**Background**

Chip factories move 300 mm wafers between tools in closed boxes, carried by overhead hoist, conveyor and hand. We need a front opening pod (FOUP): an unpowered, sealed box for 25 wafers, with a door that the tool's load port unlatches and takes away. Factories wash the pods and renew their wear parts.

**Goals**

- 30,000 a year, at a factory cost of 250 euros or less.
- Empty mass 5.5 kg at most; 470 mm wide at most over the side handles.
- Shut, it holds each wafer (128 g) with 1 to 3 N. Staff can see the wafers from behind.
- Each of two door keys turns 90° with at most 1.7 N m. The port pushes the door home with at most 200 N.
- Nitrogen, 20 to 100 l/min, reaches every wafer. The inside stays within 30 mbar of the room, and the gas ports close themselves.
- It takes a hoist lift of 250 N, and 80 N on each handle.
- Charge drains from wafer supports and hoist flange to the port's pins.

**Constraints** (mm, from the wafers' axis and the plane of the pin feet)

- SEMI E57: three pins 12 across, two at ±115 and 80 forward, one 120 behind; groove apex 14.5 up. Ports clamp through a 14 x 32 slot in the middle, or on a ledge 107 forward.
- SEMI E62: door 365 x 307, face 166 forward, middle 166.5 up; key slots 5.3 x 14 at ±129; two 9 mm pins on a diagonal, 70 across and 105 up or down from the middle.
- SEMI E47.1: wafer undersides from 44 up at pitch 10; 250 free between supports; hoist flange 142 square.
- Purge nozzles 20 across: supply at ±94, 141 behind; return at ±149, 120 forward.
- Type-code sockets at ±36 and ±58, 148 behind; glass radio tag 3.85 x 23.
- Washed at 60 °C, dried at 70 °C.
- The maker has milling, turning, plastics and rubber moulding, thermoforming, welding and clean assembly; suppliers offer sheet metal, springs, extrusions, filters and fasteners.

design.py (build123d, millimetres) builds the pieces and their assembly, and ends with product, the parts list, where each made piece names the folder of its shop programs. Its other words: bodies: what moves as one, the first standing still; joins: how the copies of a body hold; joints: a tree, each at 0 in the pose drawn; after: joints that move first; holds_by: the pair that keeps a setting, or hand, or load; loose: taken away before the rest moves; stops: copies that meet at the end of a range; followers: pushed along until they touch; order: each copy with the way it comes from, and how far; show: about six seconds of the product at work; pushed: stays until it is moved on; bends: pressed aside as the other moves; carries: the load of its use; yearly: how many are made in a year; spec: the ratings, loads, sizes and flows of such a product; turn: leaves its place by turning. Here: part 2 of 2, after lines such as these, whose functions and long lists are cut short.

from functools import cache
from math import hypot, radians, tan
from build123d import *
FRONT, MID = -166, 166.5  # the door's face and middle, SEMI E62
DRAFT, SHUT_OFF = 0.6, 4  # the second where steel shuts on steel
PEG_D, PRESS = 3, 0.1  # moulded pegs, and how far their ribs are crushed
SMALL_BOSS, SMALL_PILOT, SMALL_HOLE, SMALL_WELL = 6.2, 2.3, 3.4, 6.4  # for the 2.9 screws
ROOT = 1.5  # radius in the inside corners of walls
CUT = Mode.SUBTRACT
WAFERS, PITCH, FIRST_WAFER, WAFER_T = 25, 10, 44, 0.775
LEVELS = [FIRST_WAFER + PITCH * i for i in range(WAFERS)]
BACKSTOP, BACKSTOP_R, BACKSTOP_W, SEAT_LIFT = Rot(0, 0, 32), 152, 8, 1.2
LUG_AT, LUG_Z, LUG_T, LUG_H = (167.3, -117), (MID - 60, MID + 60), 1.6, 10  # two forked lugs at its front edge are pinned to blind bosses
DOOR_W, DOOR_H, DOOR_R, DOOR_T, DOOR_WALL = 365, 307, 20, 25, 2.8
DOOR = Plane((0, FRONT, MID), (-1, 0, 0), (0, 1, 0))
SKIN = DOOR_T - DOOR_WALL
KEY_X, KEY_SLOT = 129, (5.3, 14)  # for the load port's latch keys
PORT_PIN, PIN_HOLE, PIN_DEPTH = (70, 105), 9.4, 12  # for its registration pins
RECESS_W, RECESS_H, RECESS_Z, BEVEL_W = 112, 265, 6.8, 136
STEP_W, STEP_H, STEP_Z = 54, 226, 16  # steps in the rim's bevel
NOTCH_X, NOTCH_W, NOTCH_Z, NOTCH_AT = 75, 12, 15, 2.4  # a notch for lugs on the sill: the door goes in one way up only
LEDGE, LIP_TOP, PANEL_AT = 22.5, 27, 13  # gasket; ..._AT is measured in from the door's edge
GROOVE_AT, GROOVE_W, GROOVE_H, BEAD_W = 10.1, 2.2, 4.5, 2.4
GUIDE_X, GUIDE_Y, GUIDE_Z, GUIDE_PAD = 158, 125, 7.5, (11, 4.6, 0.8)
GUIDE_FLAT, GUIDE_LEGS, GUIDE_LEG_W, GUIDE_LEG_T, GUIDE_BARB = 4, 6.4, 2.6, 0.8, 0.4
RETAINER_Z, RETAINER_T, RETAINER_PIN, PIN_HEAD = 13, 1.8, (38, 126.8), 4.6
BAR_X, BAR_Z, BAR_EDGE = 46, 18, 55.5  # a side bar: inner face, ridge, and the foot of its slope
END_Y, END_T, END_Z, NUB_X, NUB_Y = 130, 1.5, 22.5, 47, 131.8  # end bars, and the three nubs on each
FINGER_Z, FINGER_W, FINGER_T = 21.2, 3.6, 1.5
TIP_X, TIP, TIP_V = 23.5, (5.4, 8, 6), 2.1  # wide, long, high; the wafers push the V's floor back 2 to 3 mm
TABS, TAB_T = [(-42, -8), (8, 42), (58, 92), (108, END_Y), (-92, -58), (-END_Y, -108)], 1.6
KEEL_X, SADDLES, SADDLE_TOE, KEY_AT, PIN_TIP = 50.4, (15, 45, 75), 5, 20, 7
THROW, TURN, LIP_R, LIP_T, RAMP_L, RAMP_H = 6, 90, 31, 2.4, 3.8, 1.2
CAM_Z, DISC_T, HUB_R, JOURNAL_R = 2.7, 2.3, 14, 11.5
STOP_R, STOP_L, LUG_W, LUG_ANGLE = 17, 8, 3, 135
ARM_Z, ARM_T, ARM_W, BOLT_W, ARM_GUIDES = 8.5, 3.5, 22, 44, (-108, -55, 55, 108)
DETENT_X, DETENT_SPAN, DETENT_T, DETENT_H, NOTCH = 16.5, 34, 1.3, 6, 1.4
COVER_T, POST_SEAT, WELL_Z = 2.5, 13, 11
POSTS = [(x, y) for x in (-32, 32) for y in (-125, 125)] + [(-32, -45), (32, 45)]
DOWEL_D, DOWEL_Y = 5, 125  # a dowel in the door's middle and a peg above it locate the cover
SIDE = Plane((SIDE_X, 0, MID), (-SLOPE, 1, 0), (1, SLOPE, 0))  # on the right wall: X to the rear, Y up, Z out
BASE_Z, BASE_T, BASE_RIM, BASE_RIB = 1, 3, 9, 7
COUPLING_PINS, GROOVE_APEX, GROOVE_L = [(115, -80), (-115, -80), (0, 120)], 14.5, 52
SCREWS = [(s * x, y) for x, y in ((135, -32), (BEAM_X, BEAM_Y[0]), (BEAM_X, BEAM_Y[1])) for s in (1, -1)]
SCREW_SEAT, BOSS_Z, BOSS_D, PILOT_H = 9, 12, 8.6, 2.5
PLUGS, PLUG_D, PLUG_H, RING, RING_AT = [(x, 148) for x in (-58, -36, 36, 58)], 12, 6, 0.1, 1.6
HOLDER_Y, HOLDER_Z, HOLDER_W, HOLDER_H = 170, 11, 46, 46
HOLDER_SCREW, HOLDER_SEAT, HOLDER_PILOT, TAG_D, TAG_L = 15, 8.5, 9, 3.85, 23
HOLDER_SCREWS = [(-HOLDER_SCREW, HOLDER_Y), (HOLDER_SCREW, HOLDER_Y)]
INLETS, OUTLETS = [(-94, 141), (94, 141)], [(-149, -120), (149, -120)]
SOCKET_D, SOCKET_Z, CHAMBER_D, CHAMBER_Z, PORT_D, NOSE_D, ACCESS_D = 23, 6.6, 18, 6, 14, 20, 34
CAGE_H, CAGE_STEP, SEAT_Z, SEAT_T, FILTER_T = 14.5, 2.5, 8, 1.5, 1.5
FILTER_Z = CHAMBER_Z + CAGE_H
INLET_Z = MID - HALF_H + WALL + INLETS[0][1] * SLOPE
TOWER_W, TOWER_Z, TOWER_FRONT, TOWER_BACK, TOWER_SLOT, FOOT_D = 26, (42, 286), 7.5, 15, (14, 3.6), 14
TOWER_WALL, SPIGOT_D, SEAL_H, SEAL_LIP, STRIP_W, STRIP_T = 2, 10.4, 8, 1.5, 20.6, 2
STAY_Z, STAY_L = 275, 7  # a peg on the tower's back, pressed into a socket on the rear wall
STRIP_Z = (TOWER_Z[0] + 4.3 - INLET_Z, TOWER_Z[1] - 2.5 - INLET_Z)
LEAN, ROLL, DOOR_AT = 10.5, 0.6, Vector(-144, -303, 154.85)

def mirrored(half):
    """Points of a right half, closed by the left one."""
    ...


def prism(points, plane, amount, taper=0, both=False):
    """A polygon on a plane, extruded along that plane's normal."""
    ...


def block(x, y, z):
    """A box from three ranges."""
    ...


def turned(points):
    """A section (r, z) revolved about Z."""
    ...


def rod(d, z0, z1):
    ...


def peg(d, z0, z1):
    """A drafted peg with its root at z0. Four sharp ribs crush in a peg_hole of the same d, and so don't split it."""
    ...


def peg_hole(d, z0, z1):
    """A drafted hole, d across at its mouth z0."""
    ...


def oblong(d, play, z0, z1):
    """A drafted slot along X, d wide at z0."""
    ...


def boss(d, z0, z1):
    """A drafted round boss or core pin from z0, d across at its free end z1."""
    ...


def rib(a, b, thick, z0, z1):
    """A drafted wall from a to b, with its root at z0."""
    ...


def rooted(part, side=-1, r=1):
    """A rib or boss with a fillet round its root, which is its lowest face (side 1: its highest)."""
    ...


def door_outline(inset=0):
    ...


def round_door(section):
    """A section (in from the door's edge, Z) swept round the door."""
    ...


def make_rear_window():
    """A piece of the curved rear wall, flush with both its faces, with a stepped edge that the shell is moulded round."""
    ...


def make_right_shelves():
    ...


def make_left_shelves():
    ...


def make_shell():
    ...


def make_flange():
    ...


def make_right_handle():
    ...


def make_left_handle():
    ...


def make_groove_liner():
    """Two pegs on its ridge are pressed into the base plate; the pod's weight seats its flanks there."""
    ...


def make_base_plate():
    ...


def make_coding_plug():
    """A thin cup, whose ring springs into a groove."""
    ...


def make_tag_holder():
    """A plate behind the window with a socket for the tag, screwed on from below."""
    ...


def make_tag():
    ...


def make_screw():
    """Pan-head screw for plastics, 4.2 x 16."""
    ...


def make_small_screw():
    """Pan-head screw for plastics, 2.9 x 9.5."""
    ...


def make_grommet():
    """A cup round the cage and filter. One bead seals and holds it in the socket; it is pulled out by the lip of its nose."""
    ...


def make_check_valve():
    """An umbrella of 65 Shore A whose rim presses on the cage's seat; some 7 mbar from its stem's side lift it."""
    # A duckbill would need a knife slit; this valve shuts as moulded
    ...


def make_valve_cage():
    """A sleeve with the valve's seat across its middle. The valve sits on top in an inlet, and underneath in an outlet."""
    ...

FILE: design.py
def make_filter():
    return rod(CHAMBER_D, 0, FILTER_T)


@cache
def make_tower_seal():
    r, bore = PORT_D / 2 + 0.25, SPIGOT_D / 2 - 0.1
    return turned([(bore, -SEAL_H), (r - 0.5, -SEAL_H), (r, 1 - SEAL_H), (r, 0), (r + 1, 0), (r + 1, SEAL_LIP), (bore, SEAL_LIP)])


def tower_box(deep, side, inset):
    """The front (side -1) or back of the tower's body, so far inside its skin. The origin lies on the floor."""
    low, high = (z - INLET_Z for z in TOWER_Z)
    with BuildPart() as p:
        outline = mirrored([(FOOT_D / 2 + 1 - inset / 2, low + inset), (TOWER_W / 2 - inset, low + 3 + inset * 0.6), (TOWER_W / 2 - inset, high - inset)])
        add(prism(outline, Plane.XZ, side * (inset - deep), taper=1))
        fillet(p.faces().sort_by(Axis((0, 0, 0), (0, side, 0)))[-1].edges(), 2.5 - inset)
    return p.part


def tower_foot():
    r, collar, low = SPIGOT_D / 2, FOOT_D / 2, TOWER_Z[0] - INLET_Z
    return turned([(0, -SEAL_H), (r - 0.5, -SEAL_H), (r, 1 - SEAL_H), (r, SEAL_LIP), (collar, SEAL_LIP),
                   (collar, low - 0.8), (r, low - 0.8), (r, low + 1.7), (0, low + 1.7)])


def foot_bore():
    return boss(6.6, -SEAL_H, TOWER_Z[0] - INLET_Z + 3)


@cache
def make_tower_front():
    with BuildPart() as p:
        add(tower_box(TOWER_FRONT, -1, 0))
        add([tower_box(TOWER_FRONT, -1, TOWER_WALL), rod(SPIGOT_D, 0, TOWER_Z[0] - INLET_Z + 3)], mode=CUT)
        with BuildSketch(Plane.XZ.offset(TOWER_FRONT)):
            with Locations([(0, z + PITCH / 2 - INLET_Z) for z in LEVELS[:-1]]):
                RectangleRounded(*TOWER_SLOT, 1)
        extrude(amount=-TOWER_WALL, mode=CUT)
    return p.part


@cache
def make_tower_back():
    x, y = TOWER_W / 2 - TOWER_WALL, TOWER_WALL + STRIP_T + 0.25 - TOWER_FRONT
    with BuildPart() as p:
        add(tower_box(TOWER_BACK, 1, 0))
        add(tower_box(TOWER_BACK, 1, TOWER_WALL), mode=CUT)
        add(tower_foot())
        add(foot_bore(), mode=CUT)
        for s in (1, -1):  # tongues that locate the front half and hold the porous strip
            root = [(x - 1.95, TOWER_BACK - TOWER_WALL, 1), (x - 4, TOWER_BACK - TOWER_WALL), (x - 4, TOWER_BACK - 1), (x + 0.2, TOWER_BACK - 1)]
            tongue = [(x - 0.15, y), (x - 1.7, y), *root, (x + 0.2, 0), (x - 0.1, 0)]
            add(prism([(s * u, *rest) for u, *rest in tongue], Plane.XY.offset(STRIP_Z[0] + 3), STRIP_Z[1] - STRIP_Z[0] - 6))
        add(Pos(0, 0, STAY_Z - INLET_Z) * Rot(-90, 0, 0) * peg(PEG_D, TOWER_BACK, TOWER_BACK + STAY_L))
    return p.part


def make_porous_strip():
    y = TOWER_WALL - TOWER_FRONT
    return block((-STRIP_W / 2, STRIP_W / 2), (y, y + STRIP_T), STRIP_Z)


# ---------------------------------------------------------------- door
def rim_at(z):
    """How far the drafted rim lies inside the door's edge."""
    return z * 0.015


def guide_arch(play=0):
    """A guide's pad: a strip whose ends dip into the rim, as ramps."""
    long, wide, high = GUIDE_PAD
    with BuildPart() as p:
        add(prism(mirrored([(GUIDE_FLAT / 2, high), (long, -1.4), (long, -2.3), (GUIDE_FLAT / 2 - 0.4, 0)]), Plane.XZ, wide, both=True))
        with BuildSketch():
            SlotOverall(long + play, wide + play)
        extrude(amount=2, both=True, mode=Mode.INTERSECT)
    return p.part


def rim_holes():
    """Slots for the bolts, and holes and seats for the guides."""
    with BuildPart() as p:
        with Locations((0, 0, ARM_Z + ARM_T / 2)), GridLocations(2 * KEY_X, DOOR_H - 2, 2, 2):
            Box(BOLT_W + 0.7, 4, ARM_T + 0.3)
        with Locations(GUIDES):
            add(rib((-GUIDE_LEGS / 2 - 0.06, 0), (GUIDE_LEGS / 2 + 0.06, 0), GUIDE_LEG_W + 0.2, 0.2, -3))
            add(guide_arch(0.2))
    return p.part


def recess(grow, top):
    """The recess for the retainer, grown by a wall."""
    with BuildPart() as p:
        add(rib((-RECESS_W / 2 - grow, 0), (RECESS_W / 2 + grow, 0), RECESS_H + 2 * grow, top, RECESS_Z - grow))
        fillet(p.edges().group_by(Axis.Z)[0], ROOT + grow / 2)
    return p.part


@cache
def make_door_chassis():
    g0, g1 = GROOVE_AT - GROOVE_W / 2, GROOVE_AT + GROOVE_W / 2
    with BuildPart() as latch:  # about the key's axis
        add(turned([(JOURNAL_R - 2.2, SKIN), (JOURNAL_R - 0.15, SKIN), (JOURNAL_R - 0.25, 16), (JOURNAL_R - 0.7, 15.5), (JOURNAL_R - 2.1, 15.5)]))
        for angle, s in ((LUG_ANGLE, -1), (LUG_ANGLE + TURN, 1)):  # stops, end on to the cam's lug
            with PolarLocations(STOP_R, 1, angle):
                add(rib((0, s * LUG_W / 2), (0, s * (LUG_W / 2 + STOP_L)), 2.4, SKIN, 14))
        with Locations((DETENT_X, -DETENT_SPAN / 2)):
            add(peg(PEG_D, SKIN, SKIN - DETENT_H - 1.5))
        with Locations((DETENT_X + (DETENT_T + PEG_D) / 2 + 0.08, DETENT_SPAN / 2)):
            add(boss(PEG_D, SKIN, 14))
        for y in ARM_GUIDES:
            add(rib((-ARM_W / 2 - 5, y), (ARM_W / 2 + 5, y), 2.2, SKIN, 6))
            add(rib((-ARM_W / 2 - 0.3, y), (ARM_W / 2 + 0.3, y), 4, 5, ARM_Z + ARM_T + 0.15), mode=CUT)
        with Locations(POSTS):
            add(boss(SMALL_BOSS, SKIN, POST_SEAT))
            add(boss(SMALL_PILOT, POST_SEAT, SKIN), mode=CUT)
    with BuildPart() as steps:  # in the rim's bevel
        with PolarLocations(0, 2):
            for x in (-KEY_X, KEY_X):
                add(rib((x - STEP_W / 2, DOOR_H / 2), (x + STEP_W / 2, DOOR_H / 2), 5.4, DOOR_T, STEP_Z))
            add(rib((DOOR_W / 2, -STEP_H / 2), (DOOR_W / 2, STEP_H / 2), 5.4, DOOR_T, STEP_Z))
        with Locations((NOTCH_X, -DOOR_H / 2)):
            add(rib((-NOTCH_W / 2, 0), (NOTCH_W / 2, 0), 2 * NOTCH_AT, DOOR_T, NOTCH_Z))
    with BuildPart() as saddle:  # it holds the retainer's keel upright against the wafers' push
        add(rib((BAR_X - SADDLE_TOE, 0), (RECESS_W / 2 + 1, 0), 2.2, RECESS_Z, RETAINER_Z))
        split(bisect_by=Plane((BAR_X, 0, RETAINER_Z), z_dir=(-1, 0, 1)), keep=Keep.BOTTOM)
        add(rib((KEEL_X, -2), (KEEL_X, 2), RETAINER_T, RETAINER_Z, RECESS_Z), mode=CUT)
    with BuildPart() as p:
        outside = [(0, 0), (rim_at(14), 14), (4, LEDGE), (PANEL_AT, LEDGE), (PANEL_AT + 0.05, DOOR_T), (16, DOOR_T)]
        inside = [(16, SKIN), (15, SKIN, ROOT), (g1 + 2.1, 20, ROOT), (g1 + 2, 15.8, 1), (g0 - 2, 15.8, 1), (g0 - 2.1, 19.5, 0.6), (5.5, 19.5, 0.6), (2.9, 13.4), (2.7, 0)]
        add(round_door(outside + inside))  # rim
        extrude(Pos(0, 0, SKIN) * door_outline(16), DOOR_WALL)
        add(rooted(recess(DOOR_WALL, SKIN), 1, ROOT))
        add(recess(0, DOOR_T), mode=CUT)
        add(prism(mirrored([(RECESS_W / 2, DOOR_T - 1.2), (BEVEL_W / 2, DOOR_T)]), Plane.XZ, RECESS_H / 2, both=True), mode=CUT)
        with PolarLocations(0, 2), Locations([(0, s * y) for y in SADDLES for s in (1, -1)]):
            add(saddle.part)
        with GridLocations(2 * RETAINER_PIN[0], 2 * RETAINER_PIN[1], 2, 2):
            add(boss(8.4, RECESS_Z, RETAINER_Z))
            add(peg_hole(PEG_D, RETAINER_Z, RECESS_Z), mode=CUT)
        add(rib((KEY_AT, -RECESS_H / 2 - 1), (KEY_AT, -END_Y - END_T / 2 - 0.3), 2, RECESS_Z, RETAINER_Z + RETAINER_T))  # keys the retainer
        add([boss(DOWEL_D, RECESS_Z - DOOR_WALL, 0), Pos(0, DOWEL_Y) * boss(PEG_D, RECESS_Z - DOOR_WALL, 0.3)])
        add([steps.part, rim_holes()], mode=CUT)
        with Locations(LATCHES):
            add(latch.part)
        add(round_door([(g0, LEDGE), (g0 + 0.05, LEDGE - GROOVE_H), (g1 - 0.05, LEDGE - GROOVE_H), (g1, LEDGE)]), mode=CUT)
    return p.part


@cache
def make_latch_cover():
    """The door's outer face. It is flat and unbroken for 28 mm round each blind pin socket, where the port's vacuum cups grip."""
    with BuildPart() as p:
        with BuildSketch():
            add(door_outline(3))
            with Locations(LATCHES):
                Rectangle(*KEY_SLOT, mode=CUT)
        extrude(amount=COVER_T)
        add([Pos(0, DOWEL_Y) * Rot(0, 0, 90) * oblong(PEG_D + 0.2, 1, COVER_T, 0), boss(DOWEL_D + 0.15, COVER_T, 0)], mode=CUT)
        with Locations(PORT_PIN):
            add(boss(PIN_HOLE + 3.6, COVER_T, PIN_DEPTH + 2))
            add(boss(PIN_HOLE - 0.2, 0, PIN_DEPTH), mode=CUT)
        with Locations(-Vector(PORT_PIN)):
            add(oblong(PIN_HOLE + 4, 3, COVER_T, PIN_DEPTH + 2))
            add(oblong(PIN_HOLE, 3, 0, PIN_DEPTH), mode=CUT)
        with Locations(COVER_SCREWS):
            add(boss(SMALL_WELL + 3.4, COVER_T, POST_SEAT))
            add([boss(SMALL_WELL, 0, WELL_Z), boss(SMALL_HOLE, WELL_Z, POST_SEAT)], mode=CUT)
        with Locations(LATCHES):  # ribs that keep the arms in their guides
            add([rib((-ARM_W / 2, y), (ARM_W / 2, y), 1.5, COVER_T, 4.8) for y in ARM_GUIDES])
    return p.part


def spiral(grow):
    """Points of the cam's lip: its radius falls by the throw over the turn."""
    return [Vector(LIP_R + grow - THROW * (90 - a) / TURN, 0).rotate(Axis.Z, a) for a in range(-15, 106, 15)]


@cache
def make_cam():
    """Drawn latched, with the key slot upright."""
    disc = CAM_Z + DISC_T
    with BuildPart() as p:
        with BuildSketch(Plane.XY.offset(CAM_Z)):
            with BuildLine():
                edge = spiral(LIP_T / 2)
                for s in (1, -1):
                    Spline(*[q * s for q in edge])
                    Line(edge[-1] * s, edge[0] * -s)
            make_face()
        extrude(amount=DISC_T)
        with BuildSketch(Plane.XY.offset(disc)) as lip:
            with BuildLine():
                a, b = (Spline(*spiral(s * LIP_T / 2)) for s in (1, -1))
                for end in (0, 1):
                    Line(a @ end, b @ end)
            make_face()
            add(lip.sketch_local, rotation=180)
        extrude(amount=ARM_Z - disc - 0.5, dir=(0, 0, 1))
        add(rooted(turned([(JOURNAL_R - 0.2, disc), (HUB_R + 0.2, disc), (HUB_R, SKIN - 0.2), (JOURNAL_R, SKIN - 0.2)])))
        with PolarLocations(0, 1, LUG_ANGLE):
            add(rib((HUB_R - 1, 0), (STOP_R + 2, 0), LUG_W + 0.25, disc, 20))
        with PolarLocations(HUB_R - NOTCH, 2, -TURN, 2 * TURN):  # detent notches at both ends of the turn
            add(prism([(0, 0), (2, -3.8), (2, 3.8)], Plane.XY.offset(15), SKIN - 15), mode=CUT)
        w, h = KEY_SLOT
        add(rooted(rib((-w / 2 - 2.1, 0), (w / 2 + 2.1, 0), h + 4.2, disc, 14)))
        add(rib((-w / 2 - 0.1, 0), (w / 2 + 0.1, 0), h + 0.2, CAM_Z, 14), mode=CUT)
    return p.part


@cache
def make_latch_arm():
    """Drawn with the bolt out."""
    tip, neck, top = DOOR_H / 2 + THROW, 128, ARM_Z + ARM_T
    with BuildPart() as p:
        arm = [(4, LIP_R - 6.5), (4, LIP_R + 6), (ARM_W / 2, 42), (ARM_W / 2, neck - 8)]
        bolt = [(BOLT_W / 2, neck), (BOLT_W / 2, tip - 1.5), (BOLT_W / 2 - 1.5, tip)]
        add(prism(mirrored(arm + bolt), Plane.XY.offset(ARM_Z), ARM_T, taper=DRAFT))
        add(prism([(tip - RAMP_L, ARM_Z), (tip, ARM_Z), (tip, ARM_Z + RAMP_H)], Plane.YZ, BOLT_W, both=True), mode=CUT)  # the ramp draws the door in
        add(prism([(tip - 1, top), (tip, top), (tip, top - 0.5)], Plane.YZ, BOLT_W, both=True), mode=CUT)
        for x in (-7, 0, 7):
            add(rib((x, 44), (x, 140), 2, ARM_Z, 5))
        for s in (1, -1):  # fork astride the cam's lip
            with Locations((0, LIP_R + s * (LIP_T / 2 + 2.2))):
                add(boss(4, ARM_Z, CAM_Z + DISC_T + 0.4))
    return p.part


@cache
def make_detent():
    """A leaf between two posts; its V nose presses into the cam's notch."""
    fold = DETENT_X - DETENT_T / 2 - HUB_R + NOTCH + 0.25
    with BuildPart() as p:
        with BuildSketch():
            face = [(-DETENT_T / 2, -DETENT_SPAN / 2), (-DETENT_T / 2, -fold - 0.2), (-DETENT_T / 2 - fold, -0.2)]
            back = [(DETENT_T / 2, -DETENT_SPAN / 2), (DETENT_T / 2, 0.4 - fold), (DETENT_T / 2 + 0.9 - fold, -0.5)]
            far = lambda side: [(x, -y + 3 * (y < -9)) for x, y in reversed(side)]
            Polygon(*face, *far(face), *reversed(back + far(back)), align=None)
            with Locations((0, -DETENT_SPAN / 2)):
                Circle(PEG_D / 2 + 1.5)
        extrude(amount=DETENT_H, dir=(0, 0, -1))
        add(Pos(0, -DETENT_SPAN / 2) * peg_hole(PEG_D, 0, -DETENT_H), mode=CUT)
    return p.part


@cache
def make_gasket():
    """A lip that the shell's shoulder folds down, on a bead that is squeezed into the door's groove."""
    head = LEDGE + 1.6
    lip = [(PANEL_AT - 0.2, LEDGE), (PANEL_AT - 0.2, head), (8.4, head), (5.6, LIP_TOP), (4.8, LIP_TOP - 0.5), (7.4, head - 0.6), (7.6, LEDGE)]
    bead = [(1, 0), (1, 1.4), (BEAD_W / 2, 2.3), (BEAD_W / 2, 2.9), (0.5, 3.8)]  # half width, depth
    return round_door(lip + [(GROOVE_AT - x, LEDGE - deep) for x, deep in mirrored(bead)])


def finger_side(low, high, width):
    """A finger seen from its side, between two heights over its underside: an arc that rises from the bar to the tip."""
    with BuildPart() as p:
        with BuildSketch(Plane.XZ):
            with BuildLine():
                for h in (low, high):
                    root, neck = (BAR_X, RETAINER_Z + h), (TIP_X + TIP[0] / 2, FINGER_Z + h)
                    Line((BAR_X + 1, root[1]), root)
                    TangentArc(root, neck, tangent=(-1, 0))
                    Line(neck, (TIP_X, neck[1]))
                for x, z in ((BAR_X + 1, RETAINER_Z), (TIP_X, FINGER_Z)):
                    Line((x, z + low), (x, z + high))
            make_face()
        extrude(amount=width / 2, both=True)
    return p.part


def pin_ear():
    """The outline of the ear for the upper right pin."""
    x, y, r = *RETAINER_PIN, 3
    return [(x - r - 0.5, y - r, r - 0.5), (BAR_X + 1, y - r), (BAR_X + 1, END_Y), (x - r - 0.5, END_Y)]


@cache
def make_retainer():
    z, back = RETAINER_Z, BAR_X + RETAINER_T
    wide, long, high = TIP
    with BuildPart() as finger:
        add(Pos(TIP_X, 0) * Rot(0, 0, 90) * oblong(wide, long - wide, FINGER_Z, FINGER_Z + high))
        fillet(finger.edges().group_by(Axis.Z)[-1], 2.2)
        add(prism(mirrored([(0.3, FINGER_Z + TIP_V), (3.4, FINGER_Z + high)]), Plane.YZ.offset(TIP_X), wide, both=True), mode=CUT)  # V for the wafer's edge
        add(finger_side(0, FINGER_T, FINGER_W))
    with BuildPart() as tabs:  # they centre it in the recess
        for a, b in TABS:
            add(Pos(BAR_EDGE - TAB_T / 2 - 0.05, (a + b) / 2) * Rot(0, 0, 90) * oblong(TAB_T, b - a - TAB_T, z + 0.5, END_Z))
        fillet(tabs.edges().group_by(Axis.Z)[-1], 0.5)
    with BuildPart() as p:
        roof = [(BAR_X, z), (BAR_X + 0.06, BAR_Z, 1.2), (back + 0.8, BAR_Z, 2), (BAR_EDGE - 1.5, z + 1.5), (BAR_EDGE - 0.02, z + 1.5), (BAR_EDGE, z)]
        add(prism([*roof, (BAR_EDGE - 2.3, z), (back, BAR_Z - 1.6, 0.5), (back - 0.05, z)], Plane.XZ, END_Y, both=True))
        add([tabs.part, rib((KEEL_X, -END_Y), (KEEL_X, END_Y), RETAINER_T, z + 2.4, RECESS_Z + 0.1)])  # its keel
        for s in (1, -1):  # end bars, ears and nubs
            add(rib((-1, s * END_Y), (BAR_EDGE - 0.5, s * END_Y), END_T, z, END_Z))
            add(prism([(x, s * y, *r) for x, y, *r in pin_ear()], Plane.XY.offset(z), RETAINER_T))
            add([rib((x, s * END_Y), (x, s * NUB_Y), 2.8, z, END_Z) for x in (0, NUB_X)])
        add(rib((KEY_AT, END_Y), (KEY_AT, NUB_Y), 2, z, z + RETAINER_T))  # upside down it would meet the key in the recess
        x, y = RETAINER_PIN
        with Locations(Pos(x, -y), Pos(x, y) * Rot(0, 0, 90)):  # the lower slots lie across, and set its height
            add(oblong(PEG_D + 0.3, 0.6, z + RETAINER_T, z), mode=CUT)
        with Locations([(0, level + WAFER_T / 2 + SEAT_LIFT - MID) for level in LEVELS]):
            add(finger.part)
        split(bisect_by=Plane.YZ)
        mirror(about=Plane.YZ)
    return p.part


@cache
def make_retainer_pin():
    with BuildPart() as p:
        add([boss(PIN_HEAD, 0, 1.5), boss(PEG_D + 1.5 * PRESS, 0, -RETAINER_T)])
        add(peg(PEG_D, -RETAINER_T, PIN_TIP - RETAINER_Z - RETAINER_T))
    return p.part


@cache
def make_door_guide():
    """A pad with ramped ends that centres the door in the frame, on two legs that snap into the rim."""
    x, inner, catch = GUIDE_LEGS / 2, GUIDE_LEGS / 2 - GUIDE_LEG_T, -DOOR_WALL - 0.1
    with BuildPart() as p:
        add(guide_arch())
        add(prism([(inner, 0), (x, 0), (x, catch), (x + GUIDE_BARB, catch), (x + GUIDE_BARB, catch - 0.3), (x - 0.2, catch - 1.5), (inner, catch - 1.5)],
                  Plane.XZ, GUIDE_LEG_W / 2, both=True))
        mirror(about=Plane.YZ)
    return p.part


# ---------------------------------------------------------------- places
SIDES = [SIDE.location, Pos(0, 0, MID) * Rot(0, 180, 0) * Pos(0, 0, -MID) * SIDE.location]
LINERS = [Plane((x * 0.93, y * 0.93), (x, y), (0, 0, 1)).location for x, y in COUPLING_PINS]
SHELF_PINS = [Pos(s * LUG_AT[0], LUG_AT[1] - RETAINER_T, z) * Rot(90, 0, 0) for s in (1, -1) for z in LUG_Z]
LATCHES = [Pos(KEY_X, 0), Rot(0, 0, 180) * Pos(KEY_X, 0)]
COVER_SCREWS = [latch * Pos(at) for latch in LATCHES for at in POSTS]
GUIDES = [Plane(at + Vector(0, 0, GUIDE_Z) - out * rim_at(GUIDE_Z), out * -rim_at(1) + Vector(0, 0, 1), out + Vector(0, 0, rim_at(1))).location
          for s in (1, -1) for t in (1, -1)
          for at, out in ((Vector(s * DOOR_W / 2, t * GUIDE_Y), Vector(s, 0)), (Vector(s * GUIDE_X, t * DOOR_H / 2), Vector(0, t)))]
PINS = [Pos(s * RETAINER_PIN[0], t * RETAINER_PIN[1], RETAINER_Z + RETAINER_T) for s in (1, -1) for t in (1, -1)]
POD = Pos(0, 0, -BASE_Z)
TURN_AXIS = Vector(tan(radians(ROLL / 2)), tan(radians(LEAN / 2)), 1).normalized()
OPEN = POD * Location(DOOR_AT, TURN_AXIS, 180) * Pos(-DOOR.origin) * DOOR.location
HOLDER = POD * Pos(0, HOLDER_Y, HOLDER_Z)
PORTS = [POD * Pos(at) for at in INLETS + OUTLETS]
CAGES = [port * Pos(0, 0, CHAMBER_Z) for port in PORTS]
VALVES = [cage * Pos(0, 0, SEAT_Z) for cage in CAGES[:2]] + [cage * Pos(0, 0, SEAT_Z - SEAT_T) * Rot(180, 0, 0) for cage in CAGES[2:]]
TOWERS = [port * Pos(0, 0, INLET_Z) for port in PORTS[:2]]
KEYS = [OPEN * latch for latch in LATCHES]

if __name__ == "__main__":
    assembly = Compound(children=[
        POD * make_shell(),  # Shell-1
        POD * make_rear_window(),  # Rear window-1
        POD * make_right_shelves(),  # Right shelves-1
        POD * make_left_shelves(),  # Left shelves-1
        *[POD * place * make_retainer_pin() for place in SHELF_PINS],  # Shelf pin
        POD * make_flange(),  # Robot flange-1
        POD * SIDES[0] * make_right_handle(),  # Right handle-1
        POD * SIDES[1] * make_left_handle(),  # Left handle-1
        POD * make_base_plate(),  # Base plate-1
        *[POD * place * make_groove_liner() for place in LINERS],  # Groove liner
        *[POD * Pos(x, y, SCREW_SEAT) * Rot(180, 0, 0) * make_screw() for x, y in SCREWS],  # Base screw
        *[Pos(at) * make_coding_plug() for at in (PLUGS[0], PLUGS[2])],  # Coding plug
        HOLDER * make_tag_holder(),  # Tag holder-1
        HOLDER * make_tag(),  # Radio tag-1
        *[POD * Pos(x, y, HOLDER_SEAT) * Rot(180, 0, 0) * make_small_screw() for x, y in HOLDER_SCREWS],  # Holder screw
        *[port * make_grommet() for port in PORTS],  # Port grommet
        *[place * make_check_valve() for place in VALVES],  # Check valve
        *[place * make_valve_cage() for place in CAGES],  # Valve cage
        *[port * Pos(0, 0, FILTER_Z) * make_filter() for port in PORTS],  # Filter
        *[place * make_tower_seal() for place in TOWERS],  # Tower seal
        *[place * make_tower_front() for place in TOWERS],  # Tower front
        *[place * make_tower_back() for place in TOWERS],  # Tower back
        *[place * make_porous_strip() for place in TOWERS],  # Porous strip
        OPEN * make_door_chassis(),  # Door chassis-1
        OPEN * make_latch_cover(),  # Latch cover-1
        *[OPEN * place * Pos(0, 0, WELL_Z) * Rot(180, 0, 0) * make_small_screw() for place in COVER_SCREWS],  # Cover screw
        *[key * Rot(0, 0, turn) * make_cam() for key, turn in zip(KEYS, (TURN, 0))],  # Cam
        *[key * Rot(0, 0, way) * Pos(0, -back) * make_latch_arm() for key, back in zip(KEYS, (THROW, 0)) for way in (0, 180)],  # Latch arm
        *[key * Pos(DETENT_X, 0, SKIN - 0.3) * make_detent() for key in KEYS],  # Detent
        OPEN * make_gasket(),  # Gasket-1
        OPEN * make_retainer(),  # Wafer retainer-1
        *[OPEN * place * make_retainer_pin() for place in PINS],  # Retainer pin
        *[OPEN * place * make_door_guide() for place in GUIDES],  # Door guide
    ])


def copies(name, count):
    return [f"{name}-{n + 1}" for n in range(count)]


def made(folder, material, finish, **more):
    return {"folder": folder, "material": material, "finish": finish, **more}


def point(place, *at):
    return list((place * Pos(*at)).position)


def way(place, *to):
    return list((place * Pos(*to)).position - place.position)


DOOR_SLIDE = (DOOR.origin - DOOR_AT).dot(TURN_AXIS) / TURN_AXIS.Y
TURN_AT = (DOOR_AT + Vector(0, FRONT - DOOR_SLIDE, MID)) / 2
DOWN, UP, AHEAD, BEHIND = [0, 0, -1], [0, 0, 1], [0, -1, 0], [0, 1, 0]
INWARD, OUTWARD = way(OPEN, 0, 0, 1), way(OPEN, 0, 0, -1)
ARMS = [(n + 1, n // 2 + 1, way(KEYS[n // 2], 0, (-1) ** n, 0)) for n in range(4)]  # arm, its cam, its way out
BLACK, AMBER, WHITE = "#2b2a28 plastic", "#c9a45c plastic", "#d6cdc9 plastic"
COLUMNS = ["Right shelves-1", "Left shelves-1"]
SMALL_SCREW = {"bought": "TAPPING 2.9x9.5", "material": "stainless steel 304"}

product = {
    "name": "300 mm wafer FOUP with door",
    "yearly": 30000,
    "pieces": {
        "Shell": made("shell", "PC ESD", BLACK),
        "Rear window": made("rear_window", "PC", "#d9a011 plastic"),  # tinted and see-through
        "Right shelves": made("right_shelves", "PEEK ESD", BLACK),  # a grade filled with PTFE, so that wafers slide back
        "Left shelves": made("left_shelves", "PEEK ESD", BLACK),  # the same grade
        "Shelf pin": made("retainer_pin", "acetal (POM)", BLACK),
        "Robot flange": made("flange", "PC ESD", BLACK),
        "Right handle": made("right_handle", "PC", WHITE),
        "Left handle": made("left_handle", "PC", WHITE),
        "Base plate": made("base_plate", "PC ESD", BLACK),
        "Groove liner": made("groove_liner", "PEEK ESD", BLACK),
        "Base screw": {"bought": "TAPPING 4.2x16", "material": "stainless steel 304"},
        "Coding plug": made("coding_plug", "PC", BLACK),
        "Tag holder": made("tag_holder", "PC", BLACK),
        "Radio tag": {"bought": "RFID glass transponder 3.85 x 23, passive", "material": "glass", "finish": "clear", "grams": 0.6},
        "Holder screw": SMALL_SCREW,
        "Port grommet": made("grommet", "rubber FKM", "black rubber"),
        "Check valve": made("check_valve", "rubber FKM", "black rubber"),
        "Valve cage": made("valve_cage", "PC", WHITE),
        "Filter": {"bought": "porous PTFE filter disc 18 x 1.5", "material": "PTFE", "finish": "white plastic", "grams": 0.4},
        "Tower seal": made("tower_seal", "rubber FKM", "#1d7a3a rubber"),
        "Tower front": made("tower_front", "PC", "#1d7a3a plastic"),
        "Tower back": made("tower_back", "PC", "#1d7a3a plastic"),
        "Porous strip": {"bought": "porous sintered PE filter strip 2 x 20.6 x 237", "material": "HDPE", "finish": "#a9b0a9 plastic", "grams": 5},
        "Door chassis": made("door_chassis", "PC", WHITE),
        "Latch cover": made("latch_cover", "PC", WHITE),
        "Cover screw": SMALL_SCREW,
        "Cam": made("cam", "PPS-GF40", BLACK),
        "Latch arm": made("latch_arm", "PEEK", AMBER),
        "Detent": made("detent", "acetal (POM)", "white plastic", flexible=True),
        "Gasket": made("gasket", "rubber FKM", "#8d8b8b rubber"),
        "Wafer retainer": made("retainer", "PEEK", AMBER),
        "Retainer pin": made("retainer_pin", "acetal (POM)", "#a8201a plastic"),
        "Door guide": made("door_guide", "acetal (POM)", "#b9b7b2 plastic"),
    },
    "bodies": {
        "pod": ["Shell-1"],
        "door": ["Door chassis-1", "Gasket-1", "Wafer retainer-1", "Latch cover-1", *copies("Cover screw", len(COVER_SCREWS)), *copies("Detent", 2),
                 *copies("Retainer pin", 4), *copies("Door guide", len(GUIDES))],
        **{f"cam {n}": [f"Cam-{n}"] for n in (1, 2)},
        **{f"arm {n}": [f"Latch arm-{n}"] for n, _, _ in ARMS},
    },
    "joins": [
        ["Shell-1", "Rear window-1", "overmould"],
        *[[c, "Shell-1", "snap"] for c in ("Robot flange-1", "Right handle-1", "Left handle-1")],
        *[[c, "Base plate-1", "press"] for c in copies("Groove liner", 3) + copies("Coding plug", 2)],
        *[[c, "Door chassis-1", "snap"] for c in copies("Door guide", len(GUIDES))],
        *[[c, "Shell-1", "press"] for c in copies("Shelf pin", 4) + copies("Port grommet", 4) + copies("Tower seal", 2) + copies("Tower back", 2)],
        *[[f"Tower front-{n}", f"Tower back-{n}", "weld"] for n in (1, 2)],  # ultrasonic; the ridge that melts away is left off
        *[[f"Tower back-{n}", f"Tower seal-{n}", "press"] for n in (1, 2)],
        *[[f"Check valve-{n}", f"Valve cage-{n}", "snap"] for n in (1, 2, 3, 4)],
        *[[f"{piece}-{n}", f"Port grommet-{n}", "press"] for piece in ("Valve cage", "Filter") for n in (1, 2, 3, 4)],
        *[[c, "Door chassis-1", "press"] for c in ("Gasket-1", *copies("Detent", 2), *copies("Retainer pin", 4))],
    ],
    "joints": [
        {"name": "door", "type": "turn-slide", "on": "pod", "moves": "door", "at": point(POD, *TURN_AT), "axis": BEHIND, "about": list(TURN_AXIS),
         "range": {"slide": [0, DOOR_SLIDE], "turn": [0, 180]}, "after": {"key 2": TURN, "door.turn": 180}, "loose": True, "holds_by": "hand"},
        *[{"name": f"key {n}", "type": "hinge", "on": "door", "moves": f"cam {n}", "at": point(KEYS[n - 1], 0, 0, 18), "axis": INWARD,
           "range": span, "holds_by": [f"Detent-{n}", f"Cam-{n}"]} for n, span in ((1, [-TURN, 0]), (2, [0, TURN]))],
        *[{"name": f"bolt {n}", "type": "slide", "on": "door", "moves": f"arm {n}", "at": point(KEYS[cam - 1], 0, 0, ARM_Z), "axis": out,
           "range": [0, THROW] if cam == 1 else [-THROW, 0]} for n, cam, out in ARMS],
    ],
    "stops": [{"joint": f"key {n}", "at": at, "between": [f"Cam-{n}", "Door chassis-1"]} for n, at in ((1, -TURN), (1, 0), (2, 0), (2, TURN))],
    "followers": [{"joint": f"bolt {n}", "between": [f"Latch arm-{n}", f"Cam-{cam}"], "pushed": True} for n, cam, _ in ARMS],
    "bends": [[f"Detent-{n}", f"Cam-{n}"] for n in (1, 2)] + [["Gasket-1", "Shell-1"]],

    "order": [
        {"put": ["Rear window-1"]},  # it is laid in the mould, and the shell is shot round it
        {"put": ["Shell-1"], "from": BEHIND, "travel": 400},
        *[step for n in (1, 2) for step in (
            {"put": [f"Tower seal-{n}"], "path": [[0, 0, 12], [0, -330, 0]]},
            {"group": f"tower {n}", "steps": [
                {"put": [f"Tower front-{n}"]}, *[{"put": [f"{piece}-{n}"], "from": BEHIND, "travel": 20} for piece in ("Porous strip", "Tower back")]]},
            # A tower is plugged in leaning forward, and then pressed back onto its socket
            {"put": [f"@tower {n}"], "turn": {"at": point(TOWERS[n - 1], 0, 0, 0), "axis": [1, 0, 0], "angle": 2}, "path": [[0, 0, 11], [0, -330, 0]]})],
        {"put": COLUMNS, "from": AHEAD, "travel": 260},
        {"put": copies("Shelf pin", 4), "from": AHEAD, "travel": 70},
        {"group": "base", "steps": [
            {"put": ["Base plate-1"]}, {"put": copies("Groove liner", 3), "from": DOWN, "travel": 30},
            {"put": copies("Coding plug", 2), "from": DOWN, "travel": 10},
            {"group": "tag", "steps": [{"put": ["Tag holder-1"]}, {"put": ["Radio tag-1"], "from": DOWN, "travel": 30}]},
            {"put": ["@tag"], "from": UP, "travel": 15}, {"put": copies("Holder screw", 2), "from": DOWN, "travel": 20}]},
        {"put": ["@base"], "from": DOWN, "travel": 70},
        {"put": copies("Base screw", len(SCREWS)), "from": DOWN, "travel": 30},
        *[step for n in (1, 2, 3, 4) for step in (
            {"group": f"port {n}", "steps": [
                {"put": [f"Port grommet-{n}"]},
                {"group": f"cage {n}", "steps": [{"put": [f"Valve cage-{n}"]}, {"put": [f"Check valve-{n}"], "from": UP if n <= len(INLETS) else DOWN, "travel": 15}]},
                *[{"put": [c], "from": UP, "travel": 25} for c in (f"@cage {n}", f"Filter-{n}")]]},
            {"put": [f"@port {n}"], "from": DOWN, "travel": 30})],
        {"put": ["Robot flange-1"], "from": BEHIND, "travel": 250},
        {"put": ["Right handle-1", "Left handle-1"], "from": BEHIND, "travel": 270},
        {"group": "door", "steps": [
            {"put": ["Door chassis-1"]},
            *[{"put": [f"Latch arm-{n}"], "path": [[-v * (4 if cam == 1 else 4 + THROW) for v in out], [v * 30 for v in OUTWARD]]} for n, cam, out in ARMS],
            *[{"put": [c], "from": OUTWARD, "travel": 30} for c in (*copies("Detent", 2), *copies("Cam", 2), "Latch cover-1")],
            {"put": copies("Cover screw", len(COVER_SCREWS)), "from": OUTWARD, "travel": 30},
            {"put": ["Gasket-1", "Wafer retainer-1"], "from": INWARD, "travel": 30},
            {"put": copies("Retainer pin", 4), "from": INWARD, "travel": 30},
            *[{"put": [f"Door guide-{n}"], "from": way(OPEN * place, 0, 0, 1), "travel": 10} for n, place in enumerate(GUIDES, 1)]]},
        {"put": ["@door"], "from": AHEAD, "travel": 80},
    ],
    "carries": [{"on": COLUMNS, "newtons": 32}],
    "spec": {
        "wafer": 300, "grams": 4900, "range_c": [15, 70], "meets": ["nitrogen", "deionised water"],
        "mates": [["Base plate-1", "FOUP base", point(POD, 0, 0, 0), DOWN],
                  ["Latch cover-1", "FOUP door", point(OPEN, 0, 0, 0), OUTWARD],
                  ["Right shelves-1", "wafer slots 300"]],
        "work": [{"drive": "key 1", "by": "motor", "rated": 1700, "out": "bolt 1", "travel": THROW - 0.5, "newtons": 40}],  # the throw, less the fork's play
        "flows": [{"of": "nitrogen", "bar": 0.03, "in": point(PORTS[0], 0, 0, 2), "out": point(PORTS[0], 0, -20, MID)},
                  {"of": "nitrogen", "bar": 0.01, "in": point(PORTS[2], 0, 0, LEVELS[0]), "out": point(PORTS[2], 0, 0, 2)}],
        "loads": [{"on": "Robot flange-1", "newtons": 250, "way": UP}, *[{"on": f"{side} handle-1", "newtons": 80, "way": UP} for side in ("Right", "Left")]],
    },
    "show": [
        {"move": {"key 2": TURN}, "seconds": 0.7},
        {"move": {"door.turn": 180}, "seconds": 1.6},
        {"move": {"door.slide": DOOR_SLIDE}, "seconds": 1.2},
        {"move": {"key 1": -TURN, "key 2": 0}, "seconds": 0.8},
        {"move": {"key 1": 0, "key 2": TURN}, "seconds": 0.8},
        {"move": {"door.slide": DOOR_SLIDE - 150}, "seconds": 1},
    ],
}
